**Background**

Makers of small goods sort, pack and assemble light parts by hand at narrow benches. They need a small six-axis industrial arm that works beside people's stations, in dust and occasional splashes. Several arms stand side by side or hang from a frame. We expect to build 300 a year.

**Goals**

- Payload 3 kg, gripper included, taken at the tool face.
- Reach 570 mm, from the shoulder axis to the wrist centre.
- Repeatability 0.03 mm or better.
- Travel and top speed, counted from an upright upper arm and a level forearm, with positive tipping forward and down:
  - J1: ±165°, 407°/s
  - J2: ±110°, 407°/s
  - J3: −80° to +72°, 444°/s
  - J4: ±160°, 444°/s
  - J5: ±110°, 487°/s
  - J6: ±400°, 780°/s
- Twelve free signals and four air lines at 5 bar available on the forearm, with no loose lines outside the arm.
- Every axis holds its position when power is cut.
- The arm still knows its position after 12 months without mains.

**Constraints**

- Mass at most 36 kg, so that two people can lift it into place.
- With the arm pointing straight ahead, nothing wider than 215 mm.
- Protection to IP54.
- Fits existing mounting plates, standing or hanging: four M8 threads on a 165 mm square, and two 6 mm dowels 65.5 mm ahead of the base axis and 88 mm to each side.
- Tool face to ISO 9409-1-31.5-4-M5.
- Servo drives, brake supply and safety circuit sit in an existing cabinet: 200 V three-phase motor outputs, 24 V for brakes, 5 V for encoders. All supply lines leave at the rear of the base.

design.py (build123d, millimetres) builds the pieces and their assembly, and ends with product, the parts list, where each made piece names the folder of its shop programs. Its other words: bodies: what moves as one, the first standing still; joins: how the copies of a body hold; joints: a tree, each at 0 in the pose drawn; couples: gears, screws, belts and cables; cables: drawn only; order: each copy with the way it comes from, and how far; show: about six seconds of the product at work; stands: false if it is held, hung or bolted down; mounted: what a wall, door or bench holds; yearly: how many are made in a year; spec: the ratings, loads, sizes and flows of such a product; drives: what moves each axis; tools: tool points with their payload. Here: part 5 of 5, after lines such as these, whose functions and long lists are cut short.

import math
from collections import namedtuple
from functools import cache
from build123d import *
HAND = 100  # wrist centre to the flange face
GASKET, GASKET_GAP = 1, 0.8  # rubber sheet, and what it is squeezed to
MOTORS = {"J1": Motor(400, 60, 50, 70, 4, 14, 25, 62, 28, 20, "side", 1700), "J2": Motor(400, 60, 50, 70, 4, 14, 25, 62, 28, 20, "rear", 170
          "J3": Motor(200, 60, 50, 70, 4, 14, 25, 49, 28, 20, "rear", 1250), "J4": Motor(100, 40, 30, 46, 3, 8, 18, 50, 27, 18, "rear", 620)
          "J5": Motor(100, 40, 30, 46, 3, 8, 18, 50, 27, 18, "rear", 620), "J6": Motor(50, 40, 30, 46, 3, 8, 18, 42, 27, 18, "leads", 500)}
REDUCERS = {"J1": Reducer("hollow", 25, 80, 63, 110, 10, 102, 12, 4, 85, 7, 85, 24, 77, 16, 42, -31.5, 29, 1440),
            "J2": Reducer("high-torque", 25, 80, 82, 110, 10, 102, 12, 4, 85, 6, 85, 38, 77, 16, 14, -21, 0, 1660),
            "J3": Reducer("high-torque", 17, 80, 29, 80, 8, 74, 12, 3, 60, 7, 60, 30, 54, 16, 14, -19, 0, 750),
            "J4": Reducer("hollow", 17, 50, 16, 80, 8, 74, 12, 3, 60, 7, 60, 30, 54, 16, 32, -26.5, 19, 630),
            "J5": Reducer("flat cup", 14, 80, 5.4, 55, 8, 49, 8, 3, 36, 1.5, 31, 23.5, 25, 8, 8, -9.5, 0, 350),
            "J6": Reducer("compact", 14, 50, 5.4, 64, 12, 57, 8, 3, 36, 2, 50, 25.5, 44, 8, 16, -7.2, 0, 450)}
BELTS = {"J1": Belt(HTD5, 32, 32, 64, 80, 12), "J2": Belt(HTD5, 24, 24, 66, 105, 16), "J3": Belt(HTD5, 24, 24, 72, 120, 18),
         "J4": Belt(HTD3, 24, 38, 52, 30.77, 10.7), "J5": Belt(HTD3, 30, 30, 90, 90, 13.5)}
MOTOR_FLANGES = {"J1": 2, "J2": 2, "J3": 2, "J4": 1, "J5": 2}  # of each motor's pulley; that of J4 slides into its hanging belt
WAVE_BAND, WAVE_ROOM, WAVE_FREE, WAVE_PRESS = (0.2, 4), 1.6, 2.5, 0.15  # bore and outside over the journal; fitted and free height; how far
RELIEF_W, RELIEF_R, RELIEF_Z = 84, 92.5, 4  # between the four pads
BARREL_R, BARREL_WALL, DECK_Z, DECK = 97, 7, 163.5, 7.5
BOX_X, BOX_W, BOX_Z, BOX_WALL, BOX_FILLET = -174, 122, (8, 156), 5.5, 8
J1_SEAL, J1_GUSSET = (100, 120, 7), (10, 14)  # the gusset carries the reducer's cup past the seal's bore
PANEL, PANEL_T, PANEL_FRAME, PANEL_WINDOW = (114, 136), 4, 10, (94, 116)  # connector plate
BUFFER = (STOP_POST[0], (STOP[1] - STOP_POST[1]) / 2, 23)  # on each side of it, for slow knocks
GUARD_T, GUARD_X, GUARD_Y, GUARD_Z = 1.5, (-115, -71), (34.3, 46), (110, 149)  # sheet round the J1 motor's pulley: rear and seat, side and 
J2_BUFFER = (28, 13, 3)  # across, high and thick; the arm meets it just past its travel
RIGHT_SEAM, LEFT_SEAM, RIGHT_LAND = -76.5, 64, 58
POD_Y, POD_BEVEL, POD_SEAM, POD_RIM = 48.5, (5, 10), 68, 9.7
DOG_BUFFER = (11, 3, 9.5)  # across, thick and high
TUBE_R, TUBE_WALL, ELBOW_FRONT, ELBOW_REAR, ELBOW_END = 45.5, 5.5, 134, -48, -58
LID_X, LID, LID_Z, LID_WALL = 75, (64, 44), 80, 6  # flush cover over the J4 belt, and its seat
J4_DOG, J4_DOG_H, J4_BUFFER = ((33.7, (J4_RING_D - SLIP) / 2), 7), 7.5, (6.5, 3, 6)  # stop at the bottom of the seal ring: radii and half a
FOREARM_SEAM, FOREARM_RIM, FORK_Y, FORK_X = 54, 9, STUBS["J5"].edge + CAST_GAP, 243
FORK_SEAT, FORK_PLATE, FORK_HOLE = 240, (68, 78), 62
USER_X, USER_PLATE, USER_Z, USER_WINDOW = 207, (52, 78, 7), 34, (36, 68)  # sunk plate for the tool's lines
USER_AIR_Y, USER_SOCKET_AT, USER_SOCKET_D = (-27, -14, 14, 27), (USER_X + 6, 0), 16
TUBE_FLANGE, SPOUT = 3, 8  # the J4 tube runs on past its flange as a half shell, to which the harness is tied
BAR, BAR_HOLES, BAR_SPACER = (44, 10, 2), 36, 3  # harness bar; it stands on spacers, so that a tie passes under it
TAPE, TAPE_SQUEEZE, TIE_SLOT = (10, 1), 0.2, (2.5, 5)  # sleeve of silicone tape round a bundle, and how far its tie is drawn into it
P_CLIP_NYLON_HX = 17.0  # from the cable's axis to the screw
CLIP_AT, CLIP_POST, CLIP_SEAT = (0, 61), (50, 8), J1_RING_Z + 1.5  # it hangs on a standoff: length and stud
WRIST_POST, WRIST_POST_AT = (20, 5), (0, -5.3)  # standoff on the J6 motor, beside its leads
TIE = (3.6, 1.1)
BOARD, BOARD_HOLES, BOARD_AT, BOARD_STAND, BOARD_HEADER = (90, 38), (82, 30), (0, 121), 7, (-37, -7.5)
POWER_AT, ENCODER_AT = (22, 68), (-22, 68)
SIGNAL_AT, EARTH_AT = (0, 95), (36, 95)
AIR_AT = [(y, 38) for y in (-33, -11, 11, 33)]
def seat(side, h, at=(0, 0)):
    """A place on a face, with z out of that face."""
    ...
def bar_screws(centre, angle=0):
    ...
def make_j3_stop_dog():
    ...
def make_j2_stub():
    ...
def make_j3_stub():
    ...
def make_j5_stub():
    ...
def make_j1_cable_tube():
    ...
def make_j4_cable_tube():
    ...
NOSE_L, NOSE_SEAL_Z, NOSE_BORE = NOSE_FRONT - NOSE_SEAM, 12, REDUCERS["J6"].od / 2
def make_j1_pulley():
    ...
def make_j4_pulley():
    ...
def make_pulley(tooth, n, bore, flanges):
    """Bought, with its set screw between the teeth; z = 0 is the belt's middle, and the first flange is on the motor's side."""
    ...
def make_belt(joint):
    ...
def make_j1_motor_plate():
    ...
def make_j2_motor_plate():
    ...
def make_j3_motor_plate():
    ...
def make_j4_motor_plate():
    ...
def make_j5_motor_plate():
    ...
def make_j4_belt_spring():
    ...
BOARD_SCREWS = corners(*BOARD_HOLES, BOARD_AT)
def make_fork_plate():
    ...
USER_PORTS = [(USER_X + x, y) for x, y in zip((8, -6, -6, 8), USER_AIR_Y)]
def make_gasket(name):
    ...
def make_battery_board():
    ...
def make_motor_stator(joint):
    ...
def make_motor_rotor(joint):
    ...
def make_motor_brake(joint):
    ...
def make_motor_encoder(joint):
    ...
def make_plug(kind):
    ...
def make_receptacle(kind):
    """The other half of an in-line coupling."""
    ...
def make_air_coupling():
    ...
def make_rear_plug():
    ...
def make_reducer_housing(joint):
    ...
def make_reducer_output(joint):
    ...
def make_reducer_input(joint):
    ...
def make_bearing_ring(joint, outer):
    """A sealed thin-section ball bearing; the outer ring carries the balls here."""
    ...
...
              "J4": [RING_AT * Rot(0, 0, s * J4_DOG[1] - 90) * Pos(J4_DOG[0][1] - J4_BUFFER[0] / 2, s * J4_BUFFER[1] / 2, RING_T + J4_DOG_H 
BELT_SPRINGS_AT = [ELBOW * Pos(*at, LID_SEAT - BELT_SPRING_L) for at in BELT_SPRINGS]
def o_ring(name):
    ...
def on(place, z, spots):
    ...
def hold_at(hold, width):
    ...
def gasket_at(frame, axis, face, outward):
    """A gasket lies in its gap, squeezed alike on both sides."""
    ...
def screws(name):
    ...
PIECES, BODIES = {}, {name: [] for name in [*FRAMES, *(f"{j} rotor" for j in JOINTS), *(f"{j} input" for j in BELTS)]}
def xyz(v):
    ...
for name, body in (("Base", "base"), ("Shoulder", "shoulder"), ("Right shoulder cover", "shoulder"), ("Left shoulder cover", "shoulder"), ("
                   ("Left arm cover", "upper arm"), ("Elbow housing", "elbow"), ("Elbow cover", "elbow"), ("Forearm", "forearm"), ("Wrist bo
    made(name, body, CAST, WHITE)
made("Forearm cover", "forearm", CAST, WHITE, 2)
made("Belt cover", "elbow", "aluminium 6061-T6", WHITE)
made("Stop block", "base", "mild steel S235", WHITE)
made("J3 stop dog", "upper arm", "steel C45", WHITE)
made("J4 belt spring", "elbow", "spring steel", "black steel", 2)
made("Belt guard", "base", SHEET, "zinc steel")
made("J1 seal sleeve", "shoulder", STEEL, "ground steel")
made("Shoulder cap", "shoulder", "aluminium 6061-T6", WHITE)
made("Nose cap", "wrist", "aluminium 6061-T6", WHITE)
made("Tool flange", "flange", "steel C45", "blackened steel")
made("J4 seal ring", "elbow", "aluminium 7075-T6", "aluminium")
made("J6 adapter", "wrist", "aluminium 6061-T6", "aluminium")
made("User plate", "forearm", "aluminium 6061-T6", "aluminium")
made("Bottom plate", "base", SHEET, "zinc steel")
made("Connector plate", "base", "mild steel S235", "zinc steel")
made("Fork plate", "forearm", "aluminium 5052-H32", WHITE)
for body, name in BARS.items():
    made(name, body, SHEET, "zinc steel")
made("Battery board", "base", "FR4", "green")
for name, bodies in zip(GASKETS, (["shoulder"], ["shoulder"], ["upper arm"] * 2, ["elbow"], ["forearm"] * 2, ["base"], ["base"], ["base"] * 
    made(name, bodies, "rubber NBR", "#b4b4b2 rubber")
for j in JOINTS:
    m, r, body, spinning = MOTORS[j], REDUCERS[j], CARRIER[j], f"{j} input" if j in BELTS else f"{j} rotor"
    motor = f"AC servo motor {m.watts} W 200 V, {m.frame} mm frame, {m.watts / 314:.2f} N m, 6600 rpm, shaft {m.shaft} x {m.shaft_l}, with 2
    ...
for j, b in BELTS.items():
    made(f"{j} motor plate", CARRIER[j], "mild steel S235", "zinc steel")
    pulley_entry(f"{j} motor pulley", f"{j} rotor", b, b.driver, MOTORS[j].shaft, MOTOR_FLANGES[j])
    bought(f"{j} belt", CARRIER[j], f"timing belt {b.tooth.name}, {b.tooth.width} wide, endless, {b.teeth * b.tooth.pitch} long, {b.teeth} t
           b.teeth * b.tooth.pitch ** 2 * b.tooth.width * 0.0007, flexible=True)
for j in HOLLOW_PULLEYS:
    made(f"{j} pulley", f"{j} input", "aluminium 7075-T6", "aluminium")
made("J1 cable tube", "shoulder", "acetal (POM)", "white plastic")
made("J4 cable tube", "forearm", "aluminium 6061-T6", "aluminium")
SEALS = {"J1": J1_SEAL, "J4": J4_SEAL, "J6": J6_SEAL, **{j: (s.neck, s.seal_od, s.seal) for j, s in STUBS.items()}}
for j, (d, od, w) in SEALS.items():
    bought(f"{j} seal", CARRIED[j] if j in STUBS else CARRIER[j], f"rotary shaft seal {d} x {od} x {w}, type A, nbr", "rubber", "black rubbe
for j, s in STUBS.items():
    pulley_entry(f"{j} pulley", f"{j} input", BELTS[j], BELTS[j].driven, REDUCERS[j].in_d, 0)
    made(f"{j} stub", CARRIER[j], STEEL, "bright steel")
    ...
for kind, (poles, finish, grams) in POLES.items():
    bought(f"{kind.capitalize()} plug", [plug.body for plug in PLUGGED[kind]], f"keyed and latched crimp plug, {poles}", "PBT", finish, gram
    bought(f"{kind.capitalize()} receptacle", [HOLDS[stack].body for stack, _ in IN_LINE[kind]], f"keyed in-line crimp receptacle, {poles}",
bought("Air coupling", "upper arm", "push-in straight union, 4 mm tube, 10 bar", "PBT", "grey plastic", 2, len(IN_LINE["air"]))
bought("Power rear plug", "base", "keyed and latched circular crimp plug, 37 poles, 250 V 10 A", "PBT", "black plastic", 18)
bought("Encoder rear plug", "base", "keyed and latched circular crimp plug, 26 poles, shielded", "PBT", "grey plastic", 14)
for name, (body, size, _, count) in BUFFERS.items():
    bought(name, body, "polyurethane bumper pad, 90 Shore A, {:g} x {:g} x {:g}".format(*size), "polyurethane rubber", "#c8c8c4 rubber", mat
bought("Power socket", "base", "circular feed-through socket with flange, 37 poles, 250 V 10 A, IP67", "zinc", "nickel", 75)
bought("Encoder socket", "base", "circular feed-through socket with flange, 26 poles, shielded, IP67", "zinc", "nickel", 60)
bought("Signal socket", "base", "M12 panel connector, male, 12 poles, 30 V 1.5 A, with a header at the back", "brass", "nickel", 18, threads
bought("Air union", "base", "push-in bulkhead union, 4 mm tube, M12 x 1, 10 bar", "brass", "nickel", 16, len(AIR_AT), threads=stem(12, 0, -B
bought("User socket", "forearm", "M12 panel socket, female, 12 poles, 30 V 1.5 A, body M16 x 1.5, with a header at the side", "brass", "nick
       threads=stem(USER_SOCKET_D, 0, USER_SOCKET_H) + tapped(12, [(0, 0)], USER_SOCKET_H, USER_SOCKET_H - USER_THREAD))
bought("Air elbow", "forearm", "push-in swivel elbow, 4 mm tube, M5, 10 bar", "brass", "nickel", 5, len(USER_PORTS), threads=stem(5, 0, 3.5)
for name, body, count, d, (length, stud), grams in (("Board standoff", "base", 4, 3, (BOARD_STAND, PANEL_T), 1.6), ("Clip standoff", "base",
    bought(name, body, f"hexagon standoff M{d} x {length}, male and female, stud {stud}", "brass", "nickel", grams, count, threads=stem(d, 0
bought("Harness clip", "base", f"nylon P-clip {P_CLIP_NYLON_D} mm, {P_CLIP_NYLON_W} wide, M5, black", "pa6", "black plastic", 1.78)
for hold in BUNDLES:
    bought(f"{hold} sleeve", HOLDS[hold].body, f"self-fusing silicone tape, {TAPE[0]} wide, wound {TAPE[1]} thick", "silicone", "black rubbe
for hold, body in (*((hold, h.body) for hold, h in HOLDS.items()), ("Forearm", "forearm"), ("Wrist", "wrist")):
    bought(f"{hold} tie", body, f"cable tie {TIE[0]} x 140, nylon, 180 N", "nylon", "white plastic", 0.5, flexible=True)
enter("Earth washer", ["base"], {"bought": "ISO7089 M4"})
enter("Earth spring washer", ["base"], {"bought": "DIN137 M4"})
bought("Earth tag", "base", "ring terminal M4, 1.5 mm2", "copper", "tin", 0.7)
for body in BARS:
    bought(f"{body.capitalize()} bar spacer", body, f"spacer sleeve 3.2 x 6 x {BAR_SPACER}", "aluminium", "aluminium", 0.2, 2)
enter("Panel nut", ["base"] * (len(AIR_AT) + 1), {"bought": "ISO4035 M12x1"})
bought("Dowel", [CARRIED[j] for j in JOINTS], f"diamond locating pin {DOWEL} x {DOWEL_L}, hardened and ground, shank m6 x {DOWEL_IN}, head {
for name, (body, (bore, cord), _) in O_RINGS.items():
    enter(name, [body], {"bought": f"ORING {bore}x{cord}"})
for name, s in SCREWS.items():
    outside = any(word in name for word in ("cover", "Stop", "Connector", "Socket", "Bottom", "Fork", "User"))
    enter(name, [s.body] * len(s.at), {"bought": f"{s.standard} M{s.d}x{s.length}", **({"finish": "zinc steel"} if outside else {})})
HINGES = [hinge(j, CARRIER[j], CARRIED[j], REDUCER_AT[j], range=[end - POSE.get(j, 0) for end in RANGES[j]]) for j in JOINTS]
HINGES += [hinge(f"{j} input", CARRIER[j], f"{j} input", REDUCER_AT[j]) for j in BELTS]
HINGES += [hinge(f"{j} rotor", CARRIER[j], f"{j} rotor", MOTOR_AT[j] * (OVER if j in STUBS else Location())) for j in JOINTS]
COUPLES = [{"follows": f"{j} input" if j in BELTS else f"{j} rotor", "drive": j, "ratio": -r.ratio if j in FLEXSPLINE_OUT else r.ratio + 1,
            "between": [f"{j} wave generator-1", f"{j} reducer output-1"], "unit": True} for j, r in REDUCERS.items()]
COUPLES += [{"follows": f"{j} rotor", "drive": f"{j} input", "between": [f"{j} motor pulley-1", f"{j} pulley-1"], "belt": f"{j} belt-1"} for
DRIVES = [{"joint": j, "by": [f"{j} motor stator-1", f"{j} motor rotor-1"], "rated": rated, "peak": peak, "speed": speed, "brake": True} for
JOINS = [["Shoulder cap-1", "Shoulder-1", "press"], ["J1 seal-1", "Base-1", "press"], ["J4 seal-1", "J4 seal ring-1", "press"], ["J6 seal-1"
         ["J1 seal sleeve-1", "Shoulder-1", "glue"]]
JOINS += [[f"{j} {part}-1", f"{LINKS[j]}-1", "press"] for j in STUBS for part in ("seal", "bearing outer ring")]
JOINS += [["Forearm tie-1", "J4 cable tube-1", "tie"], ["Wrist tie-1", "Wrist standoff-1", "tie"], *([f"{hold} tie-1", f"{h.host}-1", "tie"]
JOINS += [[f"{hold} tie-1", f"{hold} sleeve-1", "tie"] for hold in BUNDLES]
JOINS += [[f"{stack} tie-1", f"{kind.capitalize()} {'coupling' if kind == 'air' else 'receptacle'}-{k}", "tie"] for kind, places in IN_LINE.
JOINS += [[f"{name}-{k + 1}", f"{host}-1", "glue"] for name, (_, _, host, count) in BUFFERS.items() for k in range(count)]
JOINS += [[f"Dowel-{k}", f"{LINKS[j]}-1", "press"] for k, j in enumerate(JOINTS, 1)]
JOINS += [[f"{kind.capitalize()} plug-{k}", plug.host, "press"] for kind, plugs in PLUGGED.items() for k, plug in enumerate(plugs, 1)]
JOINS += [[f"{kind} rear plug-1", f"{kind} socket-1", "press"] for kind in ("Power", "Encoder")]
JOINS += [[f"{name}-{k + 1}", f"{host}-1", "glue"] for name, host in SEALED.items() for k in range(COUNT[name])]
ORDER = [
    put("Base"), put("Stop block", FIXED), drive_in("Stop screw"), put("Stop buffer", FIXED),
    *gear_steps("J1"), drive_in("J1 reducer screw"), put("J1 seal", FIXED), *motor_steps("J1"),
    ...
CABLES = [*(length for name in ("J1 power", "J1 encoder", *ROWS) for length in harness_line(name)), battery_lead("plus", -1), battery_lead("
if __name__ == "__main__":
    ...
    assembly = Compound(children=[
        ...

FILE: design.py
        FORE * seat("+X", FORK_SEAT + GASKET_GAP) * make_fork_plate(),  # Fork plate-1
        seat("+X", BOARD_X, BOARD_AT) * make_battery_board(),  # Battery board-1
        BAR_AT["shoulder"] * Pos(0, 0, BAR_SPACER) * make_harness_bar(),  # Harness bar-1
        BAR_AT["upper arm"] * Pos(0, 0, BAR_SPACER) * make_coupling_plate(),  # Coupling plate-1
        BAR_AT["forearm"] * Pos(0, 0, BAR_SPACER) * make_lead_plate(),  # Lead plate-1
        *[at * make_spacer(BAR_SPACER) for at in on(BAR_AT["shoulder"], 0, bar_screws((0, 0)))],  # Shoulder bar spacer
        *[at * make_spacer(BAR_SPACER) for at in on(BAR_AT["upper arm"], 0, bar_screws((0, 0)))],  # Upper arm bar spacer
        *[at * make_spacer(BAR_SPACER) for at in on(BAR_AT["forearm"], 0, bar_screws((0, 0)))],  # Forearm bar spacer
        gasket_at(FIXED, "Y", RIGHT_SEAM, -1) * make_gasket("Right shoulder gasket"),  # Right shoulder gasket-1
        gasket_at(FIXED, "Y", LEFT_SEAM, 1) * make_gasket("Left shoulder gasket"),  # Left shoulder gasket-1
        gasket_at(ARM, "Y", -POD_SEAM, -1) * make_gasket("Arm gasket"),  # Arm gasket-1
        gasket_at(ARM, "Y", POD_SEAM, 1) * make_gasket("Arm gasket"),  # Arm gasket-2
        gasket_at(ELBOW, "X", ELBOW_REAR, -1) * make_gasket("Elbow gasket"),  # Elbow gasket-1
        gasket_at(FORE, "Y", -FOREARM_SEAM, -1) * make_gasket("Forearm gasket"),  # Forearm gasket-1
        gasket_at(FORE, "Y", FOREARM_SEAM, 1) * make_gasket("Forearm gasket"),  # Forearm gasket-2
        gasket_at(FIXED, "Z", RELIEF_Z, -1) * make_gasket("Bottom gasket"),  # Bottom gasket-1
        gasket_at(FIXED, "X", BOX_X, -1) * make_gasket("Connector gasket"),  # Connector gasket-1
        gasket_at(FORE, "X", FORK_SEAT, 1) * make_gasket("Fork gasket"),  # Fork gasket-1
        gasket_at(FORE, "Z", USER_Z, 1) * make_gasket("User gasket"),  # User gasket-1
        gasket_at(ELBOW, "Z", LID_Z, 1) * make_gasket("Belt gasket"),  # Belt gasket-1
        MOTOR_AT["J1"] * make_motor_stator("J1"),  # J1 motor stator-1
        ROTOR_AT["J1"] * make_motor_rotor("J1"),  # J1 motor rotor-1
        MOTOR_AT["J1"] * make_motor_brake("J1"),  # J1 motor brake-1
        MOTOR_AT["J1"] * make_motor_encoder("J1"),  # J1 motor encoder-1
        REDUCER_AT["J1"] * make_reducer_housing("J1"),  # J1 reducer housing-1
        OUTPUT_AT["J1"] * make_reducer_output("J1"),  # J1 reducer output-1
        INPUT_AT["J1"] * make_reducer_input("J1"),  # J1 wave generator-1
        MOTOR_AT["J1"] * make_j1_motor_plate(),  # J1 motor plate-1
        DRIVER_AT["J1"] * make_pulley(BELTS["J1"].tooth, BELTS["J1"].driver, MOTORS["J1"].shaft, MOTOR_FLANGES["J1"]),  # J1 motor pulley-1
        BELT_AT["J1"] * make_belt("J1"),  # J1 belt-1
        HOLLOW_PULLEY_AT["J1"] * make_j1_pulley(),  # J1 pulley-1
        TUBE_AT["J1"] * make_j1_cable_tube(),  # J1 cable tube-1
        seat("+Z", DECK_Z - J1_SEAL[2]) * make_lip_seal(*SEALS["J1"]),  # J1 seal-1
        MOTOR_AT["J2"] * make_motor_stator("J2"),  # J2 motor stator-1
        ROTOR_AT["J2"] * make_motor_rotor("J2"),  # J2 motor rotor-1
        MOTOR_AT["J2"] * make_motor_brake("J2"),  # J2 motor brake-1
        MOTOR_AT["J2"] * make_motor_encoder("J2"),  # J2 motor encoder-1
        REDUCER_AT["J2"] * make_reducer_housing("J2"),  # J2 reducer housing-1
        OUTPUT_AT["J2"] * make_reducer_output("J2"),  # J2 reducer output-1
        INPUT_AT["J2"] * make_reducer_input("J2"),  # J2 wave generator-1
        MOTOR_AT["J2"] * make_j2_motor_plate(),  # J2 motor plate-1
        DRIVER_AT["J2"] * make_pulley(BELTS["J2"].tooth, BELTS["J2"].driver, MOTORS["J2"].shaft, MOTOR_FLANGES["J2"]),  # J2 motor pulley-1
        BELT_AT["J2"] * make_belt("J2"),  # J2 belt-1
        DRIVEN_AT["J2"] * make_pulley(BELTS["J2"].tooth, BELTS["J2"].driven, REDUCERS["J2"].in_d, flanges=0),  # J2 pulley-1
        STUB_AT["J2"] * make_j2_stub(),  # J2 stub-1
        BEARING_AT["J2"] * make_bearing_ring("J2", outer=True),  # J2 bearing outer ring-1
        BEARING_AT["J2"] * make_bearing_ring("J2", outer=False),  # J2 bearing inner ring-1
        STUB_SEAL_AT["J2"] * Pos(0, 0, -WAVE_ROOM / 2) * make_wave_washer("J2"),  # J2 wave washer-1
        STUB_SEAL_AT["J2"] * make_lip_seal(*SEALS["J2"]),  # J2 seal-1
        MOTOR_AT["J3"] * make_motor_stator("J3"),  # J3 motor stator-1
        ROTOR_AT["J3"] * make_motor_rotor("J3"),  # J3 motor rotor-1
        MOTOR_AT["J3"] * make_motor_brake("J3"),  # J3 motor brake-1
        MOTOR_AT["J3"] * make_motor_encoder("J3"),  # J3 motor encoder-1
        REDUCER_AT["J3"] * make_reducer_housing("J3"),  # J3 reducer housing-1
        OUTPUT_AT["J3"] * make_reducer_output("J3"),  # J3 reducer output-1
        INPUT_AT["J3"] * make_reducer_input("J3"),  # J3 wave generator-1
        MOTOR_AT["J3"] * make_j3_motor_plate(),  # J3 motor plate-1
        DRIVER_AT["J3"] * make_pulley(BELTS["J3"].tooth, BELTS["J3"].driver, MOTORS["J3"].shaft, MOTOR_FLANGES["J3"]),  # J3 motor pulley-1
        BELT_AT["J3"] * make_belt("J3"),  # J3 belt-1
        DRIVEN_AT["J3"] * make_pulley(BELTS["J3"].tooth, BELTS["J3"].driven, REDUCERS["J3"].in_d, flanges=0),  # J3 pulley-1
        STUB_AT["J3"] * make_j3_stub(),  # J3 stub-1
        BEARING_AT["J3"] * make_bearing_ring("J3", outer=True),  # J3 bearing outer ring-1
        BEARING_AT["J3"] * make_bearing_ring("J3", outer=False),  # J3 bearing inner ring-1
        STUB_SEAL_AT["J3"] * Pos(0, 0, -WAVE_ROOM / 2) * make_wave_washer("J3"),  # J3 wave washer-1
        STUB_SEAL_AT["J3"] * make_lip_seal(*SEALS["J3"]),  # J3 seal-1
        MOTOR_AT["J4"] * make_motor_stator("J4"),  # J4 motor stator-1
        ROTOR_AT["J4"] * make_motor_rotor("J4"),  # J4 motor rotor-1
        MOTOR_AT["J4"] * make_motor_brake("J4"),  # J4 motor brake-1
        MOTOR_AT["J4"] * make_motor_encoder("J4"),  # J4 motor encoder-1
        REDUCER_AT["J4"] * make_reducer_housing("J4"),  # J4 reducer housing-1
        OUTPUT_AT["J4"] * make_reducer_output("J4"),  # J4 reducer output-1
        INPUT_AT["J4"] * make_reducer_input("J4"),  # J4 wave generator-1
        MOTOR_AT["J4"] * make_j4_motor_plate(),  # J4 motor plate-1
        DRIVER_AT["J4"] * make_pulley(BELTS["J4"].tooth, BELTS["J4"].driver, MOTORS["J4"].shaft, MOTOR_FLANGES["J4"]),  # J4 motor pulley-1
        BELT_AT["J4"] * make_belt("J4"),  # J4 belt-1
        HOLLOW_PULLEY_AT["J4"] * make_j4_pulley(),  # J4 pulley-1
        TUBE_AT["J4"] * make_j4_cable_tube(),  # J4 cable tube-1
        RING_AT * make_lip_seal(*SEALS["J4"]),  # J4 seal-1
        MOTOR_AT["J5"] * make_motor_stator("J5"),  # J5 motor stator-1
        ROTOR_AT["J5"] * make_motor_rotor("J5"),  # J5 motor rotor-1
        MOTOR_AT["J5"] * make_motor_brake("J5"),  # J5 motor brake-1
        MOTOR_AT["J5"] * make_motor_encoder("J5"),  # J5 motor encoder-1
        REDUCER_AT["J5"] * make_reducer_housing("J5"),  # J5 reducer housing-1
        OUTPUT_AT["J5"] * make_reducer_output("J5"),  # J5 reducer output-1
        INPUT_AT["J5"] * make_reducer_input("J5"),  # J5 wave generator-1
        MOTOR_AT["J5"] * make_j5_motor_plate(),  # J5 motor plate-1
        DRIVER_AT["J5"] * make_pulley(BELTS["J5"].tooth, BELTS["J5"].driver, MOTORS["J5"].shaft, MOTOR_FLANGES["J5"]),  # J5 motor pulley-1
        BELT_AT["J5"] * make_belt("J5"),  # J5 belt-1
        DRIVEN_AT["J5"] * make_pulley(BELTS["J5"].tooth, BELTS["J5"].driven, REDUCERS["J5"].in_d, flanges=0),  # J5 pulley-1
        STUB_AT["J5"] * make_j5_stub(),  # J5 stub-1
        BEARING_AT["J5"] * make_bearing_ring("J5", outer=True),  # J5 bearing outer ring-1
        BEARING_AT["J5"] * make_bearing_ring("J5", outer=False),  # J5 bearing inner ring-1
        STUB_SEAL_AT["J5"] * Pos(0, 0, -WAVE_ROOM / 2) * make_wave_washer("J5"),  # J5 wave washer-1
        STUB_SEAL_AT["J5"] * make_lip_seal(*SEALS["J5"]),  # J5 seal-1
        MOTOR_AT["J6"] * make_motor_stator("J6"),  # J6 motor stator-1
        ROTOR_AT["J6"] * make_motor_rotor("J6"),  # J6 motor rotor-1
        MOTOR_AT["J6"] * make_motor_brake("J6"),  # J6 motor brake-1
        MOTOR_AT["J6"] * make_motor_encoder("J6"),  # J6 motor encoder-1
        REDUCER_AT["J6"] * make_reducer_housing("J6"),  # J6 reducer housing-1
        OUTPUT_AT["J6"] * make_reducer_output("J6"),  # J6 reducer output-1
        INPUT_AT["J6"] * make_reducer_input("J6"),  # J6 wave generator-1
        NOSE_AT * Pos(0, 0, NOSE_SEAL_Z) * make_lip_seal(*SEALS["J6"]),  # J6 seal-1
        *[OUTPUT_AT[j] * Pos(r.out_pcd / 2, 0, r.out_z) * make_dowel() for j, r in REDUCERS.items()],  # Dowel
        DOG_AT * make_j3_stop_dog(),  # J3 stop dog-1
        FIXED * make_belt_guard(),  # Belt guard-1
        *[at * make_j4_belt_spring() for at in BELT_SPRINGS_AT],  # J4 belt spring
        *[at * make_block(*BUFFER) for at in BUFFERS_AT["J1"]],  # Stop buffer
        REAR_STOP_AT * make_block(*J2_BUFFER),  # J2 buffer-1
        *[at * make_block(*DOG_BUFFER) for at in BUFFERS_AT["J3"]],  # J3 buffer
        *[at * make_block(*J4_BUFFER) for at in BUFFERS_AT["J4"]],  # J4 buffer
        *[plug.at * make_plug("power") for plug in PLUGGED["power"]],  # Power plug
        *[plug.at * make_plug("encoder") for plug in PLUGGED["encoder"]],  # Encoder plug
        *[plug.at * make_plug("signal") for plug in PLUGGED["signal"]],  # Signal plug
        *[at * make_receptacle("power") for _, at in IN_LINE["power"]],  # Power receptacle
        *[at * make_receptacle("encoder") for _, at in IN_LINE["encoder"]],  # Encoder receptacle
        *[at * make_receptacle("signal") for _, at in IN_LINE["signal"]],  # Signal receptacle
        *[at * make_air_coupling() for _, at in IN_LINE["air"]],  # Air coupling
        seat("-X", SOCKET_SEAT, POWER_AT) * seat("-Z", -SOCKET_REAR) * make_rear_plug(),  # Power rear plug-1
        seat("-X", SOCKET_SEAT, ENCODER_AT) * seat("-Z", -SOCKET_REAR) * make_rear_plug(),  # Encoder rear plug-1
        seat("-X", SOCKET_SEAT, POWER_AT) * make_flange_socket(23),  # Power socket-1
        seat("-X", SOCKET_SEAT, ENCODER_AT) * make_flange_socket(17),  # Encoder socket-1
        *[gasket_at(FIXED, "X", PANEL_OUT, -1) * Pos(*at) * make_gasket("Socket gasket") for at in (POWER_AT, ENCODER_AT)],  # Socket gasket
        *[gasket_at(FIXED, "X", PANEL_OUT, -1) * Pos(*at) * make_gasket("Union gasket") for at in (SIGNAL_AT, *AIR_AT)],  # Union gasket
        seat("-X", SOCKET_SEAT, SIGNAL_AT) * make_bulkhead(air=False),  # Signal socket-1
        *[seat("-X", SOCKET_SEAT, at) * make_bulkhead(air=True) for at in AIR_AT],  # Air union
        *[seat("+X", PANEL_IN, at) * make_panel_nut() for at in (SIGNAL_AT, *AIR_AT)],  # Panel nut
        *[seat("+X", PANEL_IN, at) * make_standoff(3, BOARD_STAND, PANEL_T) for at in BOARD_SCREWS],  # Board standoff
        seat("-Z", CLIP_SEAT, CLIP_AT) * make_standoff(5, *CLIP_POST),  # Clip standoff-1
        seat("-Z", CLIP_Z, CLIP_AT) * Rot(0, 0, -90) * Pos(-P_CLIP_NYLON_HX, 0, 0) * make_p_clip_nylon_band(),  # Harness clip-1
        PLUGS_AT["J6"] * Pos(*WRIST_POST_AT) * make_standoff(3, *WRIST_POST),  # Wrist standoff-1
        hold_at("Base", TAPE[0]) * make_sleeve("Base"),  # Base sleeve-1
        hold_at("Shoulder", TAPE[0]) * make_sleeve("Shoulder"),  # Shoulder sleeve-1
        hold_at("Lower arm", TAPE[0]) * make_sleeve("Lower arm"),  # Lower arm sleeve-1
        hold_at("Upper arm", TAPE[0]) * make_sleeve("Upper arm"),  # Upper arm sleeve-1
        hold_at("Elbow", TAPE[0]) * make_sleeve("Elbow"),  # Elbow sleeve-1
        hold_at("J6 lead", TAPE[0]) * make_sleeve("J6 lead"),  # J6 lead sleeve-1
        hold_at("Base", TIE[0]) * make_plate_tie("Base", GUARD_T, head_on_top=False),  # Base tie-1
        hold_at("Shoulder", TIE[0]) * make_plate_tie("Shoulder"),  # Shoulder tie-1
        hold_at("Lower arm", TIE[0]) * make_plate_tie("Lower arm"),  # Lower arm tie-1
        hold_at("Union", TIE[0]) * make_plate_tie("Union"),  # Union tie-1
        hold_at("Coupling", TIE[0]) * make_plate_tie("Coupling"),  # Coupling tie-1
        hold_at("Upper arm", TIE[0]) * make_plate_tie("Upper arm"),  # Upper arm tie-1
        hold_at("J6 lead", TIE[0]) * make_plate_tie("J6 lead"),  # J6 lead tie-1
        hold_at("J6 coupling", TIE[0]) * make_plate_tie("J6 coupling", head_on_top=False),  # J6 coupling tie-1
        hold_at("Elbow", TIE[0]) * make_elbow_tie(),  # Elbow tie-1
        TUBE_AT["J4"] * Pos(0, 0, TUBE_FLANGE + SPOUT - TIE[0] - 1) * make_forearm_tie(),  # Forearm tie-1
        PLUGS_AT["J6"] * Pos(0, 0, WRIST_POST[0] - TIE[0] - 1) * make_wrist_tie(),  # Wrist tie-1
        seat("+X", PANEL_IN + TAG_T, EARTH_AT) * make_washer(WASHER_T),  # Earth washer-1
        seat("+X", PANEL_IN + TAG_T + WASHER_T, EARTH_AT) * make_washer(SPRING_T),  # Earth spring washer-1
        seat("+X", PANEL_IN, EARTH_AT) * Rot(0, 0, 180) * make_earth_tag(),  # Earth tag-1
        USER_SOCKET_PLACE * make_user_fitting(USER_SOCKET_D),  # User socket-1
        *[FORE * Pos(*at, USER_PLATE_Z) * make_user_fitting(5) for at in USER_PORTS],  # Air elbow
        o_ring("J6 pilot O-ring"),  # J6 pilot O-ring-1
        o_ring("J6 cap O-ring"),  # J6 cap O-ring-1
        o_ring("J2 flange O-ring"),  # J2 flange O-ring-1
        o_ring("J2 output O-ring"),  # J2 output O-ring-1
        o_ring("J3 flange O-ring"),  # J3 flange O-ring-1
        o_ring("J3 output O-ring"),  # J3 output O-ring-1
        o_ring("J4 flange O-ring"),  # J4 flange O-ring-1
        o_ring("J4 output O-ring"),  # J4 output O-ring-1
        o_ring("J5 pilot O-ring"),  # J5 pilot O-ring-1
        o_ring("J5 output O-ring"),  # J5 output O-ring-1
        o_ring("J2 stub O-ring"),  # J2 stub O-ring-1
        o_ring("J3 stub O-ring"),  # J3 stub O-ring-1
        o_ring("J5 stub O-ring"),  # J5 stub O-ring-1
        *screws("Stop screw"),  # Stop screw
        *screws("Bottom screw"),  # Bottom screw
        *screws("Connector plate screw"),  # Connector plate screw
        *screws("Socket screw"),  # Socket screw
        *screws("Board screw"),  # Board screw
        *screws("Earth screw"),  # Earth screw
        *screws("Clip screw"),  # Clip screw
        *screws("Belt cover screw"),  # Belt cover screw
        *screws("J3 dog screw"),  # J3 dog screw
        *screws("Guard screw"),  # Guard screw
        *screws("Nose cap screw"),  # Nose cap screw
        *screws("Right shoulder cover screw"),  # Right shoulder cover screw
        *screws("Left shoulder cover screw"),  # Left shoulder cover screw
        *screws("Right arm cover screw"),  # Right arm cover screw
        *screws("Left arm cover screw"),  # Left arm cover screw
        *screws("Elbow cover screw"),  # Elbow cover screw
        *screws("Right forearm cover screw"),  # Right forearm cover screw
        *screws("Left forearm cover screw"),  # Left forearm cover screw
        *screws("Fork plate screw"),  # Fork plate screw
        *screws("User plate screw"),  # User plate screw
        *screws("J6 set screw"),  # J6 set screw
        *screws("J1 reducer screw"),  # J1 reducer screw
        *screws("J1 output screw"),  # J1 output screw
        *screws("J1 motor screw"),  # J1 motor screw
        *screws("J2 reducer screw"),  # J2 reducer screw
        *screws("J2 output screw"),  # J2 output screw
        *screws("J2 motor screw"),  # J2 motor screw
        *screws("J3 reducer screw"),  # J3 reducer screw
        *screws("J3 output screw"),  # J3 output screw
        *screws("J3 motor screw"),  # J3 motor screw
        *screws("J4 reducer screw"),  # J4 reducer screw
        *screws("J4 output screw"),  # J4 output screw
        *screws("J4 motor screw"),  # J4 motor screw
        *screws("J5 reducer screw"),  # J5 reducer screw
        *screws("J5 output screw"),  # J5 output screw
        *screws("J5 motor screw"),  # J5 motor screw
        *screws("J6 reducer screw"),  # J6 reducer screw
        *screws("J6 output screw"),  # J6 output screw
        *screws("J6 motor screw"),  # J6 motor screw
        *screws("J1 plate screw"),  # J1 plate screw
        *screws("J1 motor set screw"),  # J1 motor set screw
        *screws("J2 plate screw"),  # J2 plate screw
        *screws("J2 motor set screw"),  # J2 motor set screw
        *screws("J3 plate screw"),  # J3 plate screw
        *screws("J3 motor set screw"),  # J3 motor set screw
        *screws("J4 plate screw"),  # J4 plate screw
        *screws("J4 motor set screw"),  # J4 motor set screw
        *screws("J5 plate screw"),  # J5 plate screw
        *screws("J5 motor set screw"),  # J5 motor set screw
        *screws("J1 pulley screw"),  # J1 pulley screw
        *screws("J1 tube screw"),  # J1 tube screw
        *screws("J4 pulley screw"),  # J4 pulley screw
        *screws("J4 tube screw"),  # J4 tube screw
        *screws("J2 stub screw"),  # J2 stub screw
        *screws("J2 input set screw"),  # J2 input set screw
        *screws("J3 stub screw"),  # J3 stub screw
        *screws("J3 input set screw"),  # J3 input set screw
        *screws("J5 stub screw"),  # J5 stub screw
        *screws("J5 input set screw"),  # J5 input set screw
        *screws("Shoulder bar screw"),  # Shoulder bar screw
        *screws("Upper arm bar screw"),  # Upper arm bar screw
        *screws("Forearm bar screw"),  # Forearm bar screw
    ])

product = {
    "name": "Six-axis robot arm, 570 mm reach, 3 kg payload",
    "yearly": 300,
    "pieces": PIECES,
    "bodies": BODIES,
    "joins": JOINS,
    "joints": HINGES,
    "couples": COUPLES,
    "drives": DRIVES,
    "tools": [{"on": "Tool flange-1", "at": xyz((WRIST * Pos(HAND, 0, 0)).position), "payload_kg": 3}],
    "cables": CABLES,
    "order": ORDER,
    "show": [{"move": {"J1": -85, "J2": 55, "J3": 0, "J5": 54}, "seconds": 1.3}, {"move": {"J2": 72, "J3": 8, "J5": 29, "J6": -200}, "seconds": 0.7}, {"move": {"J2": 25, "J3": -30, "J5": 90}, "seconds": 0.7},
             {"move": {"J1": 85, "J4": 90, "J5": -40, "J6": 210}, "seconds": 1.3}, {"move": {"J2": 68, "J3": 12, "J4": 0, "J5": 29}, "seconds": 1},
             {"move": {"J1": 0, "J2": 0, "J3": 0, "J4": 0, "J5": 0, "J6": 0}, "seconds": 1.2}],
    "stands": False,
    "mounted": ["Base-1"],
    "spec": {"grams": 32000, "ip": 54, "volts": 200, "watts": sum(m.watts for m in MOTORS.values()), "mates": [["Tool flange-1", "PCD 31.5"]]},
}
